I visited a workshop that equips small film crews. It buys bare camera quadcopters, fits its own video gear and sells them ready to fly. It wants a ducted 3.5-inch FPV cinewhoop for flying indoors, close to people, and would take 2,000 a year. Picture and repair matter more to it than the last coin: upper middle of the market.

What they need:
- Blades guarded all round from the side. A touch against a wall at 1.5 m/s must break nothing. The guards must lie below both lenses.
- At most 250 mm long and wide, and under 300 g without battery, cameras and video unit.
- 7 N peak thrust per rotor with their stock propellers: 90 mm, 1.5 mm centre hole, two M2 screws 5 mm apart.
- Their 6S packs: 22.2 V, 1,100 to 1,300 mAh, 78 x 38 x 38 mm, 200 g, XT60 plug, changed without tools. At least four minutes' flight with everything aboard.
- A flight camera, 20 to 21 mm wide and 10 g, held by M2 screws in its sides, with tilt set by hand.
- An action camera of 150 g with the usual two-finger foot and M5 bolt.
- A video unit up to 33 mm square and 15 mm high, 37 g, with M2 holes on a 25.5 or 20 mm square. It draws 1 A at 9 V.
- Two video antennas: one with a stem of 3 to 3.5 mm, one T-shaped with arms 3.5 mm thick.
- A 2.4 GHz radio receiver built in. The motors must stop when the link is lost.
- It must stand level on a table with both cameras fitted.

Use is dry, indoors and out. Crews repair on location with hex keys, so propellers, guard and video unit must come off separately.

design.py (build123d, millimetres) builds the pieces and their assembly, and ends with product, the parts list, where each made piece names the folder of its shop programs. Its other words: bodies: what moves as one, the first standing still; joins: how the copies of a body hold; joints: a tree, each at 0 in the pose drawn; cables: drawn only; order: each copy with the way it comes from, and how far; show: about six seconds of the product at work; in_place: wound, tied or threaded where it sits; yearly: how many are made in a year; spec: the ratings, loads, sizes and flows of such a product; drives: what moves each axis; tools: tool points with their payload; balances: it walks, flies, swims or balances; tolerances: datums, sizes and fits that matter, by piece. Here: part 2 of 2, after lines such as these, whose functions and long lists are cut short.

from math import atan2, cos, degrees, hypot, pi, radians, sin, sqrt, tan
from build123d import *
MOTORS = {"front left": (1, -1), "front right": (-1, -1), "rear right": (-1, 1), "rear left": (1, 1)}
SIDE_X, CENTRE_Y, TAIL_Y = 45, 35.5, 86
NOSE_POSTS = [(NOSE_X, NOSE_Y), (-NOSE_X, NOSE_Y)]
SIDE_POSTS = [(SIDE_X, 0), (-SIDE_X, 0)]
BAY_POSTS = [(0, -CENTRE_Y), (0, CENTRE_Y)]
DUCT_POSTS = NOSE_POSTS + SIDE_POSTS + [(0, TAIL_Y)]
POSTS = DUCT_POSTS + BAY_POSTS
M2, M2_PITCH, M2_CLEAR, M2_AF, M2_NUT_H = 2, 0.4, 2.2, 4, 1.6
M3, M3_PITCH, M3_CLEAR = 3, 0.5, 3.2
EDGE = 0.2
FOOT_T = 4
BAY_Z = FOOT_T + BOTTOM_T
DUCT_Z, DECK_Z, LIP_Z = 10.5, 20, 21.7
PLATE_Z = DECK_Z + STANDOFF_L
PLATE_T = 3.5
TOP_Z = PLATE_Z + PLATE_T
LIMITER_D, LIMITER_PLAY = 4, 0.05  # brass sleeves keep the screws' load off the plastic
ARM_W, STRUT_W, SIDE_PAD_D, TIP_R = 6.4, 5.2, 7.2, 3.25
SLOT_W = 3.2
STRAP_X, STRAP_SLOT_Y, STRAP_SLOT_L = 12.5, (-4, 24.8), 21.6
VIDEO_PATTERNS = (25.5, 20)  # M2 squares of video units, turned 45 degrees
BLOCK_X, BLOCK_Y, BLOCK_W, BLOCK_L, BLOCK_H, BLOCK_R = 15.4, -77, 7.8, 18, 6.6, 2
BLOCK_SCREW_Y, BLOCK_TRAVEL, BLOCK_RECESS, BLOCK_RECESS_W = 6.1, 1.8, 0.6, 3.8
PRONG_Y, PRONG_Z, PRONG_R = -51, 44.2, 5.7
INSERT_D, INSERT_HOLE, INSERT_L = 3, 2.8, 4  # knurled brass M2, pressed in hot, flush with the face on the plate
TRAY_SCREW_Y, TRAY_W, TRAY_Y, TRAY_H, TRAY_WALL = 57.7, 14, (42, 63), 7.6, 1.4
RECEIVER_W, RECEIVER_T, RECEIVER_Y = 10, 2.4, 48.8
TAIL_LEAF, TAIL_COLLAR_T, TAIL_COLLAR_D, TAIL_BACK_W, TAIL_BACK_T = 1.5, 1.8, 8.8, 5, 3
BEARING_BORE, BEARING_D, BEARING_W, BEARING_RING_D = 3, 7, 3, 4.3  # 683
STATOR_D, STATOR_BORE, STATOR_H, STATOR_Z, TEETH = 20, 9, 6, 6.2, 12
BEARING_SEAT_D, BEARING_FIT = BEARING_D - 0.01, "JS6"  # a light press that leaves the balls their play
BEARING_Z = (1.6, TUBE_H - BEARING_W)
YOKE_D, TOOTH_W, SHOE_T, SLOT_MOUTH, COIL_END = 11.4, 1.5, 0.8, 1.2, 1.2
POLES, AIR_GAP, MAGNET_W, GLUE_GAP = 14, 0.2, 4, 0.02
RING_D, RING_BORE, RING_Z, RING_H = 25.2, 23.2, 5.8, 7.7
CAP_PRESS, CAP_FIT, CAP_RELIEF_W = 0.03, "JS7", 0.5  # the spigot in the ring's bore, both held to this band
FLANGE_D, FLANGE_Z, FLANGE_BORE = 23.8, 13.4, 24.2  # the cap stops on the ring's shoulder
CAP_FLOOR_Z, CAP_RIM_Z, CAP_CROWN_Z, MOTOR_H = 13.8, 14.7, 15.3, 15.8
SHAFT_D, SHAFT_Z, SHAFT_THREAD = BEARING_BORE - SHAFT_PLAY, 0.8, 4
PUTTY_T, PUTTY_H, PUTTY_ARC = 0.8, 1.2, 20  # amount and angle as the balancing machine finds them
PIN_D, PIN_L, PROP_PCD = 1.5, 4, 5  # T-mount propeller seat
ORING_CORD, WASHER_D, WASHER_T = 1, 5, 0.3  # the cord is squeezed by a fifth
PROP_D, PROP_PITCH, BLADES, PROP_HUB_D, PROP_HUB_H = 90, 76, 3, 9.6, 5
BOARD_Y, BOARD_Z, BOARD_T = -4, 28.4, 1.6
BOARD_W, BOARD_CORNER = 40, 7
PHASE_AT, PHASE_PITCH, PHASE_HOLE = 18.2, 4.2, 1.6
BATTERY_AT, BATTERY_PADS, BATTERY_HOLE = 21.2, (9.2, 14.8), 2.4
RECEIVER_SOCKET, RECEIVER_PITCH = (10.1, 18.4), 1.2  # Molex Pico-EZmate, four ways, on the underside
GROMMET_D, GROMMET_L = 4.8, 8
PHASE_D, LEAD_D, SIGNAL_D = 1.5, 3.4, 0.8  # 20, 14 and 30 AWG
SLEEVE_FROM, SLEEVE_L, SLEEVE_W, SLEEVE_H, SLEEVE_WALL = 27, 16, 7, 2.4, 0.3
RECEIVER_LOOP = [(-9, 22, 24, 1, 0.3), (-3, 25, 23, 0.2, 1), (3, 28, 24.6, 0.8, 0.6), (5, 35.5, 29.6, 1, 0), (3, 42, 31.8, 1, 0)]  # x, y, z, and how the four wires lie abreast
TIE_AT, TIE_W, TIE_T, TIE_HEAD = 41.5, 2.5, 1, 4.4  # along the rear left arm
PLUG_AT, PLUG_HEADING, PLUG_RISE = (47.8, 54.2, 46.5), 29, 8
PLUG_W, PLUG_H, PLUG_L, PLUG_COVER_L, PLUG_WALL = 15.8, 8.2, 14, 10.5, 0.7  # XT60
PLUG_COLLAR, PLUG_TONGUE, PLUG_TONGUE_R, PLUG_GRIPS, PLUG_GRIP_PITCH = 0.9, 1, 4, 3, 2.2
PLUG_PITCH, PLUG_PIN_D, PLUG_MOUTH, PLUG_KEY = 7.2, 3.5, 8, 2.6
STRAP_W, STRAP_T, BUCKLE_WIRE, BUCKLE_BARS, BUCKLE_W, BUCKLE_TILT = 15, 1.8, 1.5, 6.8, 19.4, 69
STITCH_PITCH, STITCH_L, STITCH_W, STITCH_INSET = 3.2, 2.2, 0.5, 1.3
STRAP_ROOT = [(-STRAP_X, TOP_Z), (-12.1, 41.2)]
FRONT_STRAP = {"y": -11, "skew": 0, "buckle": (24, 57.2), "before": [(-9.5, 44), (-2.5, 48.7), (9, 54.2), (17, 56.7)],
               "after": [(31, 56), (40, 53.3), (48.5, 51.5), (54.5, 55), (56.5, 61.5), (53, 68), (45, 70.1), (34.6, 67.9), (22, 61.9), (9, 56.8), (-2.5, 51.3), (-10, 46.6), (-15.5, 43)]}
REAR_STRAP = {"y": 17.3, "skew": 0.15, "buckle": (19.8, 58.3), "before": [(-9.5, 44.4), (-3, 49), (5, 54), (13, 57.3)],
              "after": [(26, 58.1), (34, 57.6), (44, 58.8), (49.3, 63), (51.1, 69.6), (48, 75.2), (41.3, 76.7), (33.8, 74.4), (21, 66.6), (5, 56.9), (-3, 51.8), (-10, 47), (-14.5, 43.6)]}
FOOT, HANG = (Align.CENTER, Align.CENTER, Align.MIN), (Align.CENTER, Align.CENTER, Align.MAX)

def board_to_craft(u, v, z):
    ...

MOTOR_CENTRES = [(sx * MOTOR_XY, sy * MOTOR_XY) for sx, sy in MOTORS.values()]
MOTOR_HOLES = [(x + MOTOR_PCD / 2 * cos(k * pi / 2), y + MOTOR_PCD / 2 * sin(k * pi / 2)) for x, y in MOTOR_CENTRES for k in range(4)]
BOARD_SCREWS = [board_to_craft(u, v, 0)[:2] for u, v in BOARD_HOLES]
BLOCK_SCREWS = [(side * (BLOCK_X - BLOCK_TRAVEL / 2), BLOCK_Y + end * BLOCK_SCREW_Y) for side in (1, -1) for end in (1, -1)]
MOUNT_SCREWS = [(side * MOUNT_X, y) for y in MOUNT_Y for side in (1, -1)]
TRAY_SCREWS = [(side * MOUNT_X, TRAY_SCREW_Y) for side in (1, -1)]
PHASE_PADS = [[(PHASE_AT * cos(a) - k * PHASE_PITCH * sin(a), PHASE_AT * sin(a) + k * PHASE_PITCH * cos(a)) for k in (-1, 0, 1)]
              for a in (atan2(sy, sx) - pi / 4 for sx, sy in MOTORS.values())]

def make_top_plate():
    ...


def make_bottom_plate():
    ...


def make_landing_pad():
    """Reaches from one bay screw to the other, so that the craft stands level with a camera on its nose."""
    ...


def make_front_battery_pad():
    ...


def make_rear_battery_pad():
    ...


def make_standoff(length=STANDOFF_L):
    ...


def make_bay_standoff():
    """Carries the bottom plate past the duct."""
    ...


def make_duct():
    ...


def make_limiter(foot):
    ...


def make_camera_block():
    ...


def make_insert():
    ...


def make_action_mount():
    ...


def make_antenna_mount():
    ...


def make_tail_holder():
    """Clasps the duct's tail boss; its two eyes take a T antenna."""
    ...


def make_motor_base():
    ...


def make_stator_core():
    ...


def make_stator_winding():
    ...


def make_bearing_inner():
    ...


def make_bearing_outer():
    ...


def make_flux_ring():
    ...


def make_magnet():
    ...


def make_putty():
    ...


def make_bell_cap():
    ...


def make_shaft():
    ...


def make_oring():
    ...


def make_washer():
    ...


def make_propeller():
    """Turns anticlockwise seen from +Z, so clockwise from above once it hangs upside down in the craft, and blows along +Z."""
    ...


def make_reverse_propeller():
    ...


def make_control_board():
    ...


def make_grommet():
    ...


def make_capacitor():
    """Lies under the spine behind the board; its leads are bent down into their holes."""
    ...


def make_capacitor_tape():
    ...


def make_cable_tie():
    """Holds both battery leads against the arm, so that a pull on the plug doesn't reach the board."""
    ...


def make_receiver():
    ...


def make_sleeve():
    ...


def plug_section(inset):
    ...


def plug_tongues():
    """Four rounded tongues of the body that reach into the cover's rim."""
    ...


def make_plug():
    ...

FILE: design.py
def make_plug_pin():
    with BuildPart() as pin:
        with BuildSketch(Plane.YZ.offset(PLUG_COVER_L)):
            Circle(PLUG_PIN_D / 2)
            Circle(PLUG_PIN_D / 4, mode=Mode.SUBTRACT)
        extrude(amount=PLUG_L - 1)
    return pin.part


def make_plug_cover():
    with BuildPart() as cover:
        for x, inset in ((0, 0.7), (PLUG_COVER_L, 0)):
            with BuildSketch(Plane.YZ.offset(x)):
                add(plug_section(inset))
        loft()
        with BuildSketch(Plane.YZ):
            SlotCenterToCenter(PLUG_PITCH, LEAD_D + 1)
        extrude(amount=PLUG_COVER_L, mode=Mode.SUBTRACT)
        add(plug_tongues(), mode=Mode.SUBTRACT)
        with Locations((PLUG_COVER_L * 0.45, 0, 0)):  # finger grip
            with Locations((0, 0, PLUG_H / 2), (0, 0, -PLUG_H / 2)):
                with GridLocations(PLUG_GRIP_PITCH, 0, PLUG_GRIPS, 1):
                    Box(PLUG_GRIP_PITCH / 2, PLUG_W - 2 * PLUG_KEY, 2 * PLUG_WALL, mode=Mode.SUBTRACT)
    return cover.part


def headings(points):
    """The direction of a smooth curve at each of its points."""
    steps = [b - a for a, b in zip(points, points[1:])]
    return [w.normalized() for w in (steps[0], *(a.normalized() * b.length + b.normalized() * a.length for a, b in zip(steps, steps[1:])), steps[-1])]


def band(points, thickness):
    """A ribbon along a curve."""
    points = [Vector(p) for p in points]
    left, right = ([p + way.cross(Vector(0, 0, side * thickness / 2)) for p, way in zip(points, headings(points))] for side in (1, -1))
    with BuildSketch(mode=Mode.PRIVATE) as ribbon:
        with BuildLine():
            Spline(left)
            Line(left[-1], right[-1])
            Spline(right[::-1])
            Line(right[0], left[0])
        make_face()
    return ribbon.sketch


def stitches(points, y, skew):
    """Where the stitches of both edge seams lie on the strap's smooth face."""
    points = [Vector(p) for p in points]
    seam = Edge.make_spline([p + way.cross(Vector(0, 0, STRAP_T / 2)) for p, way in zip(points, headings(points))])
    count = int(seam.length / STITCH_PITCH)
    along = [(seam @ (k / count), seam % (k / count)) for k in range(count // 3, count)]
    return [Plane((p.X, edge + skew * p.X, p.Y), x_dir=(way.X, skew * way.X, way.Y), z_dir=(way.Y, 0, -way.X))
            for p, way in along for edge in (y + STITCH_INSET, y + STRAP_W - STITCH_INSET)]


def strap(y, skew, buckle, before, after):
    """Runs from its buckle down under the plate, up the far side, through the buckle and back onto itself."""
    bar = Vector(buckle) - Vector(BUCKLE_BARS / 2, 0).rotate(Axis.Z, BUCKLE_TILT)
    slotted, run = SLOT_W - 2 * EDGE, STRAP_ROOT + before + [buckle] + after
    with BuildPart() as tape:
        with BuildSketch(Plane.XZ.offset(STRAP_W)) as side:
            with Locations((0, TOP_Z + 1)):
                Rectangle(2 * STRAP_X + slotted, PLATE_T + STRAP_T + 1, align=(Align.CENTER, Align.MAX))
                fillet(side.vertices().group_by(Axis.Y)[0], slotted)
                Rectangle(2 * STRAP_X - slotted, PLATE_T + 1, align=(Align.CENTER, Align.MAX), mode=Mode.SUBTRACT)
            add(band(run, STRAP_T))
            add(band([(STRAP_X, TOP_Z), (STRAP_X + 1.6, TOP_Z + 4.5), (bar.X, bar.Y)], STRAP_T + 2 * EDGE))
            with Locations(bar):
                Circle(BUCKLE_WIRE / 2 + 1.3)
                Circle(BUCKLE_WIRE / 2, mode=Mode.SUBTRACT)
        extrude(amount=-4 * STRAP_W)
        for edge, keep in ((y, Keep.TOP), (y + STRAP_W, Keep.BOTTOM)):
            split(bisect_by=Plane((0, edge, 0), z_dir=(-skew, 1, 0)), keep=keep)
        with Locations(*stitches(run, y, skew)):
            Box(STITCH_L, STITCH_W, STITCH_W, mode=Mode.SUBTRACT)
    return tape.part


def make_front_strap():
    return strap(**FRONT_STRAP)


def make_rear_strap():
    return strap(**REAR_STRAP)


def make_buckle():
    with BuildPart() as buckle:
        with BuildSketch(mode=Mode.PRIVATE) as loop:
            RectangleRounded(BUCKLE_BARS, BUCKLE_W, BUCKLE_WIRE)
        with BuildSketch(Plane.XZ):
            with Locations((BUCKLE_BARS / 2, 0)):
                Circle(BUCKLE_WIRE / 2)
        sweep(path=loop.wire())
    return buckle.part


# Screws and nuts

def screw(d, length, head_d, head_h, key, button):
    with BuildPart() as part:
        with BuildSketch(Plane.XZ):
            with BuildLine():
                rim = head_h * (0.15 if button else 0.9)
                crown = (key * 0.6 if button else head_d / 2 - head_h / 10, head_h)
                Polyline(crown, (0, head_h), (0, -length), (0.38 * d, -length), (d / 2, 0.12 * d - length), (d / 2, 0), (head_d / 2, 0), (head_d / 2, rim))
                RadiusArc(crown, (head_d / 2, rim), 0.42 * head_d if button else head_h / 10)
            make_face()
        revolve()
        with BuildSketch(Plane.XY.offset(head_h)):
            RegularPolygon(key / 2, 6, major_radius=False)
        extrude(amount=-0.55 * head_h, mode=Mode.SUBTRACT)
    return part.part


def make_m3_button(length):
    return screw(M3, length, 5.7, 1.65, 2, True)


def make_m2_button(length):
    return screw(M2, length, 3.5, 1.3, 1.3, True)


def make_m2_cap(length):
    return screw(M2, length, 3.8, 2, 1.5, False)


def make_lock_nut():
    with BuildPart() as nut:
        with BuildSketch():
            RegularPolygon(M2_AF / 2, 6, major_radius=False, rotation=90)
        extrude(amount=M2_NUT_H)
        with Locations((0, 0, M2_NUT_H)):
            Cone(1.9, 1.6, 0.6, align=FOOT)
        Hole(M2 / 2)
    return nut.part


# Places

FLIP = Rot(180, 0, 0)
MOTOR_PLACES = [Pos(x, y, PLATE_Z) * Rot(0, 0, degrees(atan2(-y, -x))) * FLIP for x, y in MOTOR_CENTRES]
BOARD_PLACE = Pos(0, BOARD_Y, BOARD_Z) * Rot(0, 0, 45)
TIE_PLACE = Rot(0, 0, 45) * Pos(TIE_AT, 0, 0)
PLUG_PLACE = Pos(PLUG_AT) * Rot(0, 0, PLUG_HEADING) * Rot(0, -PLUG_RISE, 0)
BUCKLE_PLACES = [Pos(s["buckle"][0], s["y"] + STRAP_W / 2 + s["skew"] * (s["buckle"][0] - 1), s["buckle"][1]) * Rot(0, -BUCKLE_TILT, 0) for s in (FRONT_STRAP, REAR_STRAP)]

if __name__ == "__main__":
    standoff, block, grommet, sleeve, buckle, pin = make_standoff(), make_camera_block(), make_grommet(), make_sleeve(), make_buckle(), make_plug_pin()
    base, core, winding, inner, outer = make_motor_base(), make_stator_core(), make_stator_winding(), make_bearing_inner(), make_bearing_outer()
    ring, magnet, cap, shaft, oring, washer = make_flux_ring(), make_magnet(), make_bell_cap(), make_shaft(), make_oring(), make_washer()
    propeller, reverse_propeller = make_propeller(), make_reverse_propeller()
    top_screw, duct_screw, bay_screw = make_m3_button(8), make_m3_button(14), make_m3_button(6)
    shaft_screw, mount_screw, block_screw, board_screw = make_m2_button(4), make_m2_button(8), make_m2_button(12), make_m2_button(14)
    motor_screw, cap_screw, lock_nut, insert = make_m2_cap(6), make_m2_cap(8), make_lock_nut(), make_insert()
    putty, duct_limiter, bay_standoff = make_putty(), make_limiter(DUCT_Z), make_bay_standoff()
    assembly = Compound(children=[
        Pos(0, 0, PLATE_Z) * make_top_plate(),  # Top plate-1
        Pos(0, 0, 0) * make_duct(),  # Duct-1
        Pos(0, 0, FOOT_T) * make_bottom_plate(),  # Bottom plate-1
        Pos(0, 0, 0) * make_landing_pad(),  # Landing pad-1
        Pos(0, 0, TOP_Z) * make_front_battery_pad(),  # Front battery pad-1
        Pos(0, 0, TOP_Z) * make_rear_battery_pad(),  # Rear battery pad-1
        *[Pos(x, y, DECK_Z) * standoff for x, y in DUCT_POSTS],  # Standoff
        *[Pos(x, y, TOP_Z) * top_screw for x, y in POSTS],  # Top screw
        *[Pos(x, y, DUCT_Z) * duct_limiter for x, y in NOSE_POSTS + SIDE_POSTS],  # Duct sleeve
        *[Pos(x, y, BAY_Z) * bay_standoff for x, y in BAY_POSTS],  # Bay standoff
        Pos(0, TAIL_Y, DUCT_Z - TAIL_LEAF) * make_limiter(DUCT_Z - TAIL_LEAF),  # Tail sleeve-1
        *[Pos(x, y, DUCT_Z) * FLIP * duct_screw for x, y in NOSE_POSTS + SIDE_POSTS],  # Duct screw
        *[Pos(x, y, FOOT_T) * FLIP * bay_screw for x, y in BAY_POSTS],  # Bay screw
        Pos(0, TAIL_Y, DUCT_Z - TAIL_LEAF) * FLIP * make_m3_button(16),  # Tail screw-1
        Pos(0, TAIL_Y, 0) * make_tail_holder(),  # Tail holder-1
        *[Pos(side * BLOCK_X, BLOCK_Y, TOP_Z) * Rot(0, 0, 90 - 90 * side) * block for side in (1, -1)],  # Camera block
        *[Pos(x, y, TOP_Z + BLOCK_H - BLOCK_RECESS) * block_screw for x, y in BLOCK_SCREWS],  # Block screw
        *[Pos(x, y, PLATE_Z) * FLIP * lock_nut for x, y in BLOCK_SCREWS],  # Lock nut
        Pos(0, 0, 0) * make_action_mount(),  # Action camera mount-1
        *[Pos(x, y, TOP_Z) * mount_screw for x, y in MOUNT_SCREWS],  # Mount screw
        Pos(0, 0, 0) * make_antenna_mount(),  # Antenna mount-1
        *[Pos(x, y, TOP_Z) * cap_screw for x, y in TRAY_SCREWS],  # Tray screw
        *[Pos(x, y, PLATE_Z) * insert for x, y in MOUNT_SCREWS + TRAY_SCREWS],  # Insert
        Pos(0, RECEIVER_Y, PLATE_Z - TRAY_H + TRAY_WALL) * make_receiver(),  # Receiver-1
        BOARD_PLACE * make_control_board(),  # Control board-1
        Pos(0, 0, 0) * make_capacitor(),  # Capacitor-1
        Pos(0, 0, 0) * make_capacitor_tape(),  # Capacitor tape-1
        TIE_PLACE * make_cable_tie(),  # Cable tie-1
        *[Pos(x, y, PLATE_Z - GROMMET_L) * grommet for x, y in BOARD_SCREWS],  # Grommet
        *[Pos(x, y, TOP_Z) * board_screw for x, y in BOARD_SCREWS],  # Board screw
        *[Pos(x, y, PLATE_Z - GROMMET_L) * FLIP * lock_nut for x, y in BOARD_SCREWS],  # Lock nut
        PLUG_PLACE * make_plug(),  # Battery plug-1
        PLUG_PLACE * make_plug_cover(),  # Plug cover-1
        *[PLUG_PLACE * Pos(0, side * PLUG_PITCH / 2, 0) * pin for side in (1, -1)],  # Plug pin
        Pos(0, 0, 0) * make_front_strap(),  # Front strap-1
        Pos(0, 0, 0) * make_rear_strap(),  # Rear strap-1
        *[place * buckle for place in BUCKLE_PLACES],  # Buckle
        *[place * sleeve for place in MOTOR_PLACES],  # Wire sleeve
        *[Pos(x, y, TOP_Z) * motor_screw for x, y in MOTOR_HOLES],  # Motor screw
        *[place * base for place in MOTOR_PLACES],  # Motor base
        *[place * core for place in MOTOR_PLACES],  # Stator core
        *[place * winding for place in MOTOR_PLACES],  # Stator winding
        *[place * Pos(0, 0, z) * outer for place in MOTOR_PLACES for z in BEARING_Z],  # Bearing outer ring
        *[place * Pos(0, 0, z) * inner for place in MOTOR_PLACES for z in BEARING_Z],  # Bearing inner ring
        *[place * ring for place in MOTOR_PLACES],  # Flux ring
        *[place * Rot(0, 0, 360 * k / POLES) * magnet for place in MOTOR_PLACES for k in range(0, POLES, 2)],  # Magnet
        *[place * Rot(0, 0, 360 * k / POLES) * magnet for place in MOTOR_PLACES for k in range(1, POLES, 2)],  # Reverse magnet
        *[place * putty for place in MOTOR_PLACES],  # Balancing putty
        *[place * cap for place in MOTOR_PLACES],  # Bell cap
        *[place * shaft for place in MOTOR_PLACES],  # Shaft
        *[place * Pos(0, 0, (SHAFT_Z + BEARING_Z[0]) / 2) * oring for place in MOTOR_PLACES],  # O-ring
        *[place * Pos(0, 0, SHAFT_Z - WASHER_T) * washer for place in MOTOR_PLACES],  # Shaft washer
        *[place * Pos(0, 0, SHAFT_Z - WASHER_T) * FLIP * shaft_screw for place in MOTOR_PLACES],  # Shaft screw
        *[place * Pos(0, 0, MOTOR_H) * propeller for place in MOTOR_PLACES[0::2]],  # Propeller
        *[place * Pos(0, 0, MOTOR_H) * reverse_propeller for place in MOTOR_PLACES[1::2]],  # Reverse propeller
        *[place * Pos(side * PROP_PCD / 2, 0, MOTOR_H + PROP_HUB_H) * cap_screw for place in MOTOR_PLACES for side in (1, -1)],  # Propeller screw
    ])


def copies(piece, first=1, last=None):
    return [f"{piece}-{n}" for n in range(first, (last or first) + 1)]


def put(names, way, travel):
    return {"put": names, "from": list(way), "travel": travel}


def m2_button(length, finish="stainless steel", locking=""):
    return {"bought": f"button head socket screw M2x{length}{locking}", "material": "stainless steel 304", "finish": finish,
            "threads": [{"male": True, "d": M2, "pitch": M2_PITCH, "from": [0, 0, 0], "to": [0, 0, -length]}]}


def cable(d, finish, points, guided=()):
    """guided: (number of a point, the direction that a sleeve or solder joint gives it there)."""
    points = [Vector(p) for p in points]
    ways = headings(points)
    for k, way in guided:
        ways[k] = Vector(way)
    return {"d": d, "finish": finish, "through": [["frame", list(p), list(w.normalized())] for p, w in zip(points, ways)]}


def spot(place, x, y, z):
    return (place * Pos(x, y, z)).position


def phase_wire(place, lane, pad):
    """Comes down round the board's edge and lies on its pad on the open underside."""
    y = lane * (PHASE_D + 0.1)
    run = [spot(place, x, y, z) for x, z in ((7.5, STATOR_Z - COIL_END - PHASE_D / 2), (13, 2.6), (SLEEVE_FROM - 3, SLEEVE_H / 2), (SLEEVE_FROM + SLEEVE_L, SLEEVE_H / 2))]
    inward, end = (run[3] - run[2]).normalized(), Vector(board_to_craft(*pad, BOARD_Z - PHASE_D / 2))
    return cable(PHASE_D, "black silicone", run + [end - inward * (BOARD_W / 2 - PHASE_AT), end], [(k, inward) for k in range(2, 6)])

def battery_lead(finish, pad, lane, over, side):
    tied = spot(TIE_PLACE, 0, ARM_W / 2 + lane * (LEAD_D + EDGE), PLATE_Z + PLATE_T / 2)
    rise = spot(PLUG_PLACE, 1, 0, 0) - Vector(PLUG_AT)
    return cable(LEAD_D, finish, [board_to_craft(BATTERY_AT, pad, BOARD_Z - LEAD_D / 2), tied, over, spot(PLUG_PLACE, 0, side * PLUG_PITCH / 2, 0), spot(PLUG_PLACE, PLUG_COVER_L, side * PLUG_PITCH / 2, 0)],
                 [(0, (1, 1, -0.2)), (1, (1, 1, 1)), (-2, rise), (-1, rise)])


def receiver_wire(finish, lane):
    """From its plug, in a slack loop well under the battery joints, past the standoff to the receiver."""
    u, v = RECEIVER_SOCKET
    plug = [board_to_craft(u + lane * RECEIVER_PITCH, v + reach, BOARD_Z - SIGNAL_D - reach / 3) for reach in (0, 3)]
    seat, side = PLATE_Z - TRAY_H + TRAY_WALL + RECEIVER_T + SIGNAL_D / 2, lane * (SIGNAL_D + 0.1)
    loop = [(x + side * across, y - side * along, z) for x, y, z, across, along in RECEIVER_LOOP]
    return cable(SIGNAL_D, finish, [*plug, *loop, (RECEIVER_W / 4 + side, RECEIVER_Y - RECEIVER_W / 4, seat)], [(0, (-1, 1, 0)), (-1, (0, 1, 0))])


UP, DOWN = (0, 0, 1), (0, 0, -1)
NUMBERED = list(enumerate(MOTORS, 1))
SPIN = {name: sx * sy for name, (sx, sy) in MOTORS.items()}  # 1: anticlockwise from above
PROPELLERS = ["Propeller-1", "Reverse propeller-1", "Propeller-2", "Reverse propeller-2"]
STATOR = "wound stator 2006 for a brushless motor, 12 slots, 0.2 mm laminations, 2150 rpm/V, 25 V 20 A"
STRAP = "hook-and-loop battery strap 15 x 220 with steel buckle"
MAGNET = "arc magnet N52SH, 4 x 6 x 1.4"
PATCH = " with nylon locking patch"  # liquid thread locker would craze the polycarbonate
PLUG = "XT60H battery plug with cover, 60 A"
KV, RATED_AMPS, PEAK_AMPS, LOADED_RPM, PEAK_THRUST = 2150, 10, 20, 38000, 7
VOLTS, FULL_VOLTS = 22.2, 25.2
TORQUE_PER_AMP = 60 / (2 * pi * KV)


def magnets(n):
    return [name for piece in ("Magnet", "Reverse magnet") for name in copies(piece, POLES // 2 * (n - 1) + 1, POLES // 2 * n)]


def motor_steps(n):
    place = MOTOR_PLACES[n - 1]
    return [
        {"group": f"rotor {n}", "steps": [
            {"put": [f"Bell cap-{n}"]}, put([f"Shaft-{n}"], UP, 15), put([f"Flux ring-{n}"], UP, 15),
            put(magnets(n)[:POLES // 2], UP, 12), put(magnets(n)[POLES // 2:], UP, 12),
            # Once cured, the rotor is spun on its journal and balanced to G6.3, 0.016 g mm.
            {"put": [f"Balancing putty-{n}"], "path": [list(spot(place, -PUTTY_T, 0, 0) - place.position), [0, 0, 10]]}]},
        {"group": f"motor {n}", "steps": [
            {"put": [f"Motor base-{n}"]},
            put([f"Bearing outer ring-{2 * n - 1}", f"Bearing inner ring-{2 * n - 1}"], UP, 10), put([f"Bearing outer ring-{2 * n}", f"Bearing inner ring-{2 * n}"], DOWN, 10),
            put([f"Stator core-{n}", f"Stator winding-{n}"], DOWN, 12), put([f"@rotor {n}"], DOWN, 16),
            put([f"O-ring-{n}"], UP, 8), put([f"Shaft washer-{n}"], UP, 8), put([f"Shaft screw-{n}"], UP, 10)]},
        put([f"@motor {n}"], DOWN, 20), put(copies("Motor screw", 4 * n - 3, 4 * n), UP, 12)]


product = {
    "name": "Ducted 3.5-inch cinewhoop quadcopter",
    "yearly": 2000,
    "pieces": {
        "Top plate": {"folder": "top_plate", "material": "phenolic laminate", "finish": "#2e2e30 plastic"},
        "Bottom plate": {"folder": "bottom_plate", "material": "phenolic laminate", "finish": "#2e2e30 plastic"},
        "Duct": {"folder": "duct", "material": "PC", "finish": "#505459 clear plastic"},
        "Landing pad": {"folder": "landing_pad", "material": "foam", "finish": "black foam"},
        "Front battery pad": {"folder": "front_battery_pad", "material": "rubber", "finish": "#c4c7ca rubber"},
        "Rear battery pad": {"folder": "rear_battery_pad", "material": "rubber", "finish": "#c4c7ca rubber"},
        "Standoff": {"folder": "standoff", "material": "aluminium 6061-T6", "finish": "grey anodised"},
        "Bay standoff": {"folder": "bay_standoff", "material": "aluminium 6061-T6", "finish": "grey anodised"},
        "Tail holder": {"folder": "tail_holder", "material": "TPU", "finish": "black plastic"},
        "Camera block": {"folder": "camera_block", "material": "TPU", "finish": "black plastic"},
        "Action camera mount": {"folder": "action_mount", "material": "TPU", "finish": "black plastic"},
        "Antenna mount": {"folder": "antenna_mount", "material": "TPU", "finish": "black plastic"},
        "Control board": {"folder": "control_board", "material": "FR4"},
        "Motor base": {"folder": "motor_base", "material": "aluminium 7075-T6", "finish": "black anodised"},
        "Bell cap": {"folder": "bell_cap", "material": "aluminium 7075-T6", "finish": "red anodised"},
        "Flux ring": {"folder": "flux_ring", "material": "mild steel S235", "finish": "#6c6e70 paint"},
        "Shaft": {"folder": "shaft", "material": "stainless steel 420", "finish": "stainless steel"},
        "Stator core": {"bought": STATOR, "material": "electrical steel M270-35A", "finish": "dark grey paint", "grams": 5.4},
        "Stator winding": {"bought": STATOR, "material": "copper", "finish": "#b03a2a paint", "grams": 3.6},
        "Magnet": {"bought": f"{MAGNET}, north pole inward", "material": "neodymium", "finish": "nickel", "grams": 0.25},
        "Reverse magnet": {"bought": f"{MAGNET}, south pole inward", "material": "neodymium", "finish": "nickel", "grams": 0.25},
        "Balancing putty": {"bought": "epoxy balancing putty", "material": "resin", "finish": "blue plastic"},
        "Bearing outer ring": {"bought": "BEARING 683"},
        "Bearing inner ring": {"bought": "BEARING 683"},
        "O-ring": {"bought": "ORING 3x1"},
        "Shaft washer": {"bought": "ISO7089 M2", "finish": "brass"},
        "Propeller": {"bought": "three-blade propeller 90 mm, T-mount, clockwise", "material": "PC", "finish": "clear", "grams": 2.2},
        "Reverse propeller": {"bought": "three-blade propeller 90 mm, T-mount, anticlockwise", "material": "PC", "finish": "clear", "grams": 2.2},
        "Receiver": {"bought": "2.4 GHz radio receiver with ceramic antenna, 5 V 0.1 A", "material": "FR4", "finish": "black plastic", "grams": 0.6},
        "Capacitor": {"bought": "low-ESR polymer capacitor 470 uF 35 V, 10 x 12.5", "material": "aluminium", "finish": "black plastic", "grams": 1.8},
        "Capacitor tape": {"bought": "double-sided foam tape 6 x 6 x 3", "material": "foam", "finish": "black foam"},
        "Cable tie": {"bought": "cable tie 2.5 x 100, cut off", "material": "PA6", "finish": "black plastic"},
        "Grommet": {"bought": "damping grommet M2 x 8", "material": "silicone", "finish": "red rubber"},
        "Battery plug": {"bought": PLUG, "material": "PA6", "finish": "#333436 plastic", "grams": 1.6},
        "Plug cover": {"bought": PLUG, "material": "PA6", "finish": "#606264 plastic", "grams": 0.8},
        "Plug pin": {"bought": PLUG, "material": "brass", "finish": "gold", "grams": 0.8},
        "Front strap": {"bought": STRAP, "material": "fabric", "finish": "black fabric", "grams": 4},
        "Rear strap": {"bought": STRAP, "material": "fabric", "finish": "black fabric", "grams": 4},
        "Buckle": {"bought": STRAP, "material": "steel", "finish": "chrome", "grams": 0.7},
        "Wire sleeve": {"bought": "self-adhesive wire sleeve 7 x 2.4", "material": "PVC", "finish": "clear"},
        **{f"{name} sleeve": {"bought": f"brass spacer sleeve {LIMITER_D} x {M3_CLEAR} x {DECK_Z - foot:g}", "material": "brass", "finish": "nickel"}
           for name, foot in (("Duct", DUCT_Z), ("Tail", DUCT_Z - TAIL_LEAF))},
        "Insert": {"bought": f"INSERT M2x{INSERT_L}"},
        "Top screw": {"bought": "ISO7380 M3x8" + PATCH, "finish": "stainless steel"},
        "Duct screw": {"bought": "ISO7380 M3x14" + PATCH, "finish": "stainless steel"},
        "Tail screw": {"bought": "ISO7380 M3x16" + PATCH, "finish": "stainless steel"},
        "Bay screw": {"bought": "ISO7380 M3x6" + PATCH, "finish": "stainless steel"},
        "Motor screw": {"bought": "ISO4762 M2x6", "finish": "blackened steel"},
        "Propeller screw": {"bought": "ISO4762 M2x8" + PATCH, "finish": "blackened steel"},
        "Tray screw": {"bought": "ISO4762 M2x8" + PATCH, "finish": "blackened steel"},
        "Shaft screw": m2_button(4, "blackened steel"),
        "Mount screw": m2_button(8, locking=PATCH),
        "Block screw": m2_button(12),
        "Board screw": m2_button(14),
        "Lock nut": {"bought": "ISO10511 M2"},
    },
    "bodies": {"frame": ["Top plate-1"], **{f"{name} rotor": [
        f"Flux ring-{n}", f"Bell cap-{n}", f"Shaft-{n}", f"O-ring-{n}", f"Shaft washer-{n}", f"Shaft screw-{n}", f"Balancing putty-{n}", PROPELLERS[n - 1], *magnets(n),
        *copies("Bearing inner ring", 2 * n - 1, 2 * n), *copies("Propeller screw", 2 * n - 1, 2 * n)] for n, name in NUMBERED}},
    "joins": [
        ["Landing pad-1", "Bottom plate-1", "glue"], ["Front battery pad-1", "Top plate-1", "glue"], ["Rear battery pad-1", "Top plate-1", "glue"],
        ["Receiver-1", "Antenna mount-1", "glue"], ["Capacitor-1", "Control board-1", "solder"],  # the receiver sits on adhesive tape
        ["Capacitor tape-1", "Top plate-1", "glue"], ["Capacitor-1", "Capacitor tape-1", "glue"], ["Cable tie-1", "Top plate-1", "tie"],
        ["Plug pin-1", "Battery plug-1", "press"], ["Plug pin-2", "Battery plug-1", "press"],  # as the plug is sold
        ["Front strap-1", "Top plate-1", "tie"], ["Rear strap-1", "Top plate-1", "tie"],  # looped through two slots and closed by buckle and hook tape
        *[[f"Wire sleeve-{n}", "Top plate-1", "glue"] for n, _ in NUMBERED],
        *[[f"Stator core-{n}", f"Motor base-{n}", "glue"] for n, _ in NUMBERED],
        # The unbalance turns round the outer rings, so these are pressed; the inner rings are a slip fit, preloaded between the shaft's collar and the O-ring.
        *[[f"Bearing outer ring-{k}", f"Motor base-{n}", "press"] for n, _ in NUMBERED for k in (2 * n - 1, 2 * n)],
        *[[f"Shaft-{n}", f"Bell cap-{n}", "glue"] for n, _ in NUMBERED],  # retaining compound, cured square on the collar, which takes the thrust
        *[[f"Flux ring-{n}", f"Bell cap-{n}", "press"] for n, _ in NUMBERED],  # wet with retaining compound
        *[[f"Balancing putty-{n}", f"Bell cap-{n}", "glue"] for n, _ in NUMBERED],
        *[[insert, "Action camera mount-1", "press"] for insert in copies("Insert", 1, 4)], *[[insert, "Antenna mount-1", "press"] for insert in copies("Insert", 5, 6)],
        *[[f"Shaft screw-{n}", f"Shaft-{n}", "glue"] for n, _ in NUMBERED],  # thread locker
        *[[screw, f"Motor base-{n}", "glue"] for n, _ in NUMBERED for screw in copies("Motor screw", 4 * n - 3, 4 * n)],  # thread locker
        *[[magnet, f"Flux ring-{n}", "glue"] for n, _ in NUMBERED for magnet in magnets(n)],
    ],
    "joints": [{"name": name, "type": "hinge", "on": "frame", "moves": f"{name} rotor", "at": [x, y, PLATE_Z - STATOR_Z], "axis": [0, 0, 1]} for name, (x, y) in zip(MOTORS, MOTOR_CENTRES)],
    "drives": [{"joint": name, "by": [f"Stator core-{n}", magnets(n)[0]], "rated": round(RATED_AMPS * TORQUE_PER_AMP, 3), "peak": round(PEAK_AMPS * TORQUE_PER_AMP, 3),
                "speed": LOADED_RPM * 6, "brake": False} for n, name in NUMBERED],
    "tools": [{"on": "Action camera mount-1", "at": [0, PRONG_Y, PRONG_Z], "payload_kg": 0.15}],
    "balances": True,
    "tolerances": {"Motor base": {"features": [{"at": [BEARING_SEAT_D / 2, 0, z + BEARING_W / 2], "size": BEARING_FIT} for z in BEARING_Z]},
                   **{piece: {"features": [{"at": [d / 2, 0, FLANGE_Z - 2 * CAP_RELIEF_W], "size": CAP_FIT}]} for piece, d in (("Bell cap", RING_BORE + CAP_PRESS), ("Flux ring", RING_BORE))}},
    # Rails: battery 22.2 V (25.2 full), 80 A peak, by the XT60 and two 14 AWG leads, 470 uF and a surge diode across it;
    #   three step-down converters, each with its own current limit: 10 V 0.1 A for the gate drivers alone, 9 V 1.5 A for the video socket, 5 V 0.4 A for the logic and the receiver;
    #   the 5 V and USB meet through a diode each in a 4.5 V rail, which feeds the receiver and 3.3 V 0.2 A for the flight processor, the gyro and the barometer;
    #   a second 3.3 V 0.05 A, from the 5 V ahead of its diode, feeds the four motors' processors, so that USB alone leaves the drives dead.
    # Motors: each has three half bridges of 40 V 60 A transistors (3.2 milliohm, 10 ohm at each gate) with their own driver and processor, and three 20 AWG wires under its arm.
    #   Back-EMF on the same wires gives the rotor's position; braking is electrical. Hot, all bridges together lose 3.6 W at the rated current and 14 W at the peak.
    # Sensors: gyro, barometer, battery divider, current shunt and a thermistor among the transistors lie on the board. Receiver: serial port 1, four 30 AWG wires with a keyed plug.
    # Stop: the radio's arming switch or a lost link blocks all gates; the plug is the only isolator.
    #   Such craft have no fuse: the flight controller limits the current by the shunt and warns of low cells by the divider.
    #   From 90 degrees C at the thermistor it cuts all four motors' current alike, to no less than 10 A each.
    "cables": [
        *[phase_wire(place, lane, pad) for place, pads in zip(MOTOR_PLACES, PHASE_PADS) for lane, pad in zip((-1, 0, 1), pads)],
        battery_lead("red silicone", BATTERY_PADS[1], 1.5, (35, 49, 44.2), 1),
        battery_lead("black silicone", BATTERY_PADS[0], 0.5, (39, 45, 44.2), -1),
        *[receiver_wire(f"{colour} silicone", k - 1.5) for k, colour in enumerate(("black", "red", "white", "yellow"))],
    ],
    "order": [
        {"put": ["Top plate-1"]},
        *[step for n, _ in NUMBERED for step in motor_steps(n)],
        put(copies("Wire sleeve", 1, 4), DOWN, 8),
        put(["Front battery pad-1", "Rear battery pad-1"], UP, 8),
        {"group": "action mount", "steps": [{"put": ["Action camera mount-1"]}, put(copies("Insert", 1, 4), UP, 6)]},
        put(["@action mount"], DOWN, 20), put(copies("Mount screw", 1, 4), UP, 12),
        put(copies("Camera block", 1, 2), UP, 10), put(copies("Block screw", 1, 4), UP, 15), put(copies("Lock nut", 1, 4), DOWN, 6),
        {"group": "antenna mount", "steps": [{"put": ["Antenna mount-1"]}, put(copies("Insert", 5, 6), UP, 6), put(["Receiver-1"], UP, 25)]},
        {"put": ["@antenna mount"], "path": [[0, 0, -1], [0, -7, -12], [0, 0, -8]]}, put(copies("Tray screw", 1, 2), UP, 12),
        put(copies("Top screw", 1, 7), UP, 12), put(copies("Standoff", 1, 5) + copies("Bay standoff", 1, 2), DOWN, 10),
        {"group": "board", "steps": [{"put": ["Control board-1"]}, put(copies("Grommet", 1, 4), UP, 10), put(["Capacitor-1"], UP, 10)]},
        put(["Capacitor tape-1"], DOWN, 8), put(["@board"], DOWN, 20), put(copies("Board screw", 1, 4), UP, 16), put(copies("Lock nut", 5, 8), DOWN, 6),
        {"put": ["Front strap-1", "Buckle-1"], "in_place": "threaded"}, {"put": ["Rear strap-1", "Buckle-2"], "in_place": "threaded"},
        # Leads come up through the plate's window before the plug goes on; the motor wires are soldered and the receiver plugged in on the board's open underside.
        put(["Battery plug-1", "Plug cover-1", "Plug pin-1", "Plug pin-2"], UP, 15), {"put": ["Cable tie-1"], "in_place": "tied"},
        put(["Bottom plate-1"], DOWN, 10), put(copies("Bay screw", 1, 2), DOWN, 12), put(["Landing pad-1"], DOWN, 8),
        # The duct rises past the bottom plate, and comes off the same way with the video unit in place.
        {"group": "duct", "steps": [{"put": ["Duct-1"]}, put(["Tail holder-1"], (0, 1, 0), 15)]},
        put(["@duct"], DOWN, 25), put(copies("Duct sleeve", 1, 4) + ["Tail sleeve-1"], DOWN, 16),
        put(copies("Duct screw", 1, 4) + ["Tail screw-1"], DOWN, 20),
        put(PROPELLERS, DOWN, 15), put(copies("Propeller screw", 1, 8), DOWN, 10),
    ],
    "show": [{"move": {name: turn * SPIN[name] for name in MOTORS}, "seconds": seconds, "steady": True} for turn, seconds in ((360, 1.5), (1440, 1.5), (5040, 3))],
    "spec": {"size": [213, None, None], "grams": 243, "volts": VOLTS, "mates": [["Bottom plate-1", f"holes {side:g}"] for side in VIDEO_PATTERNS],
             "loads": [{"on": f"Motor base-{n}", "newtons": PEAK_THRUST, "way": list(UP)} for n, _ in NUMBERED]},
}
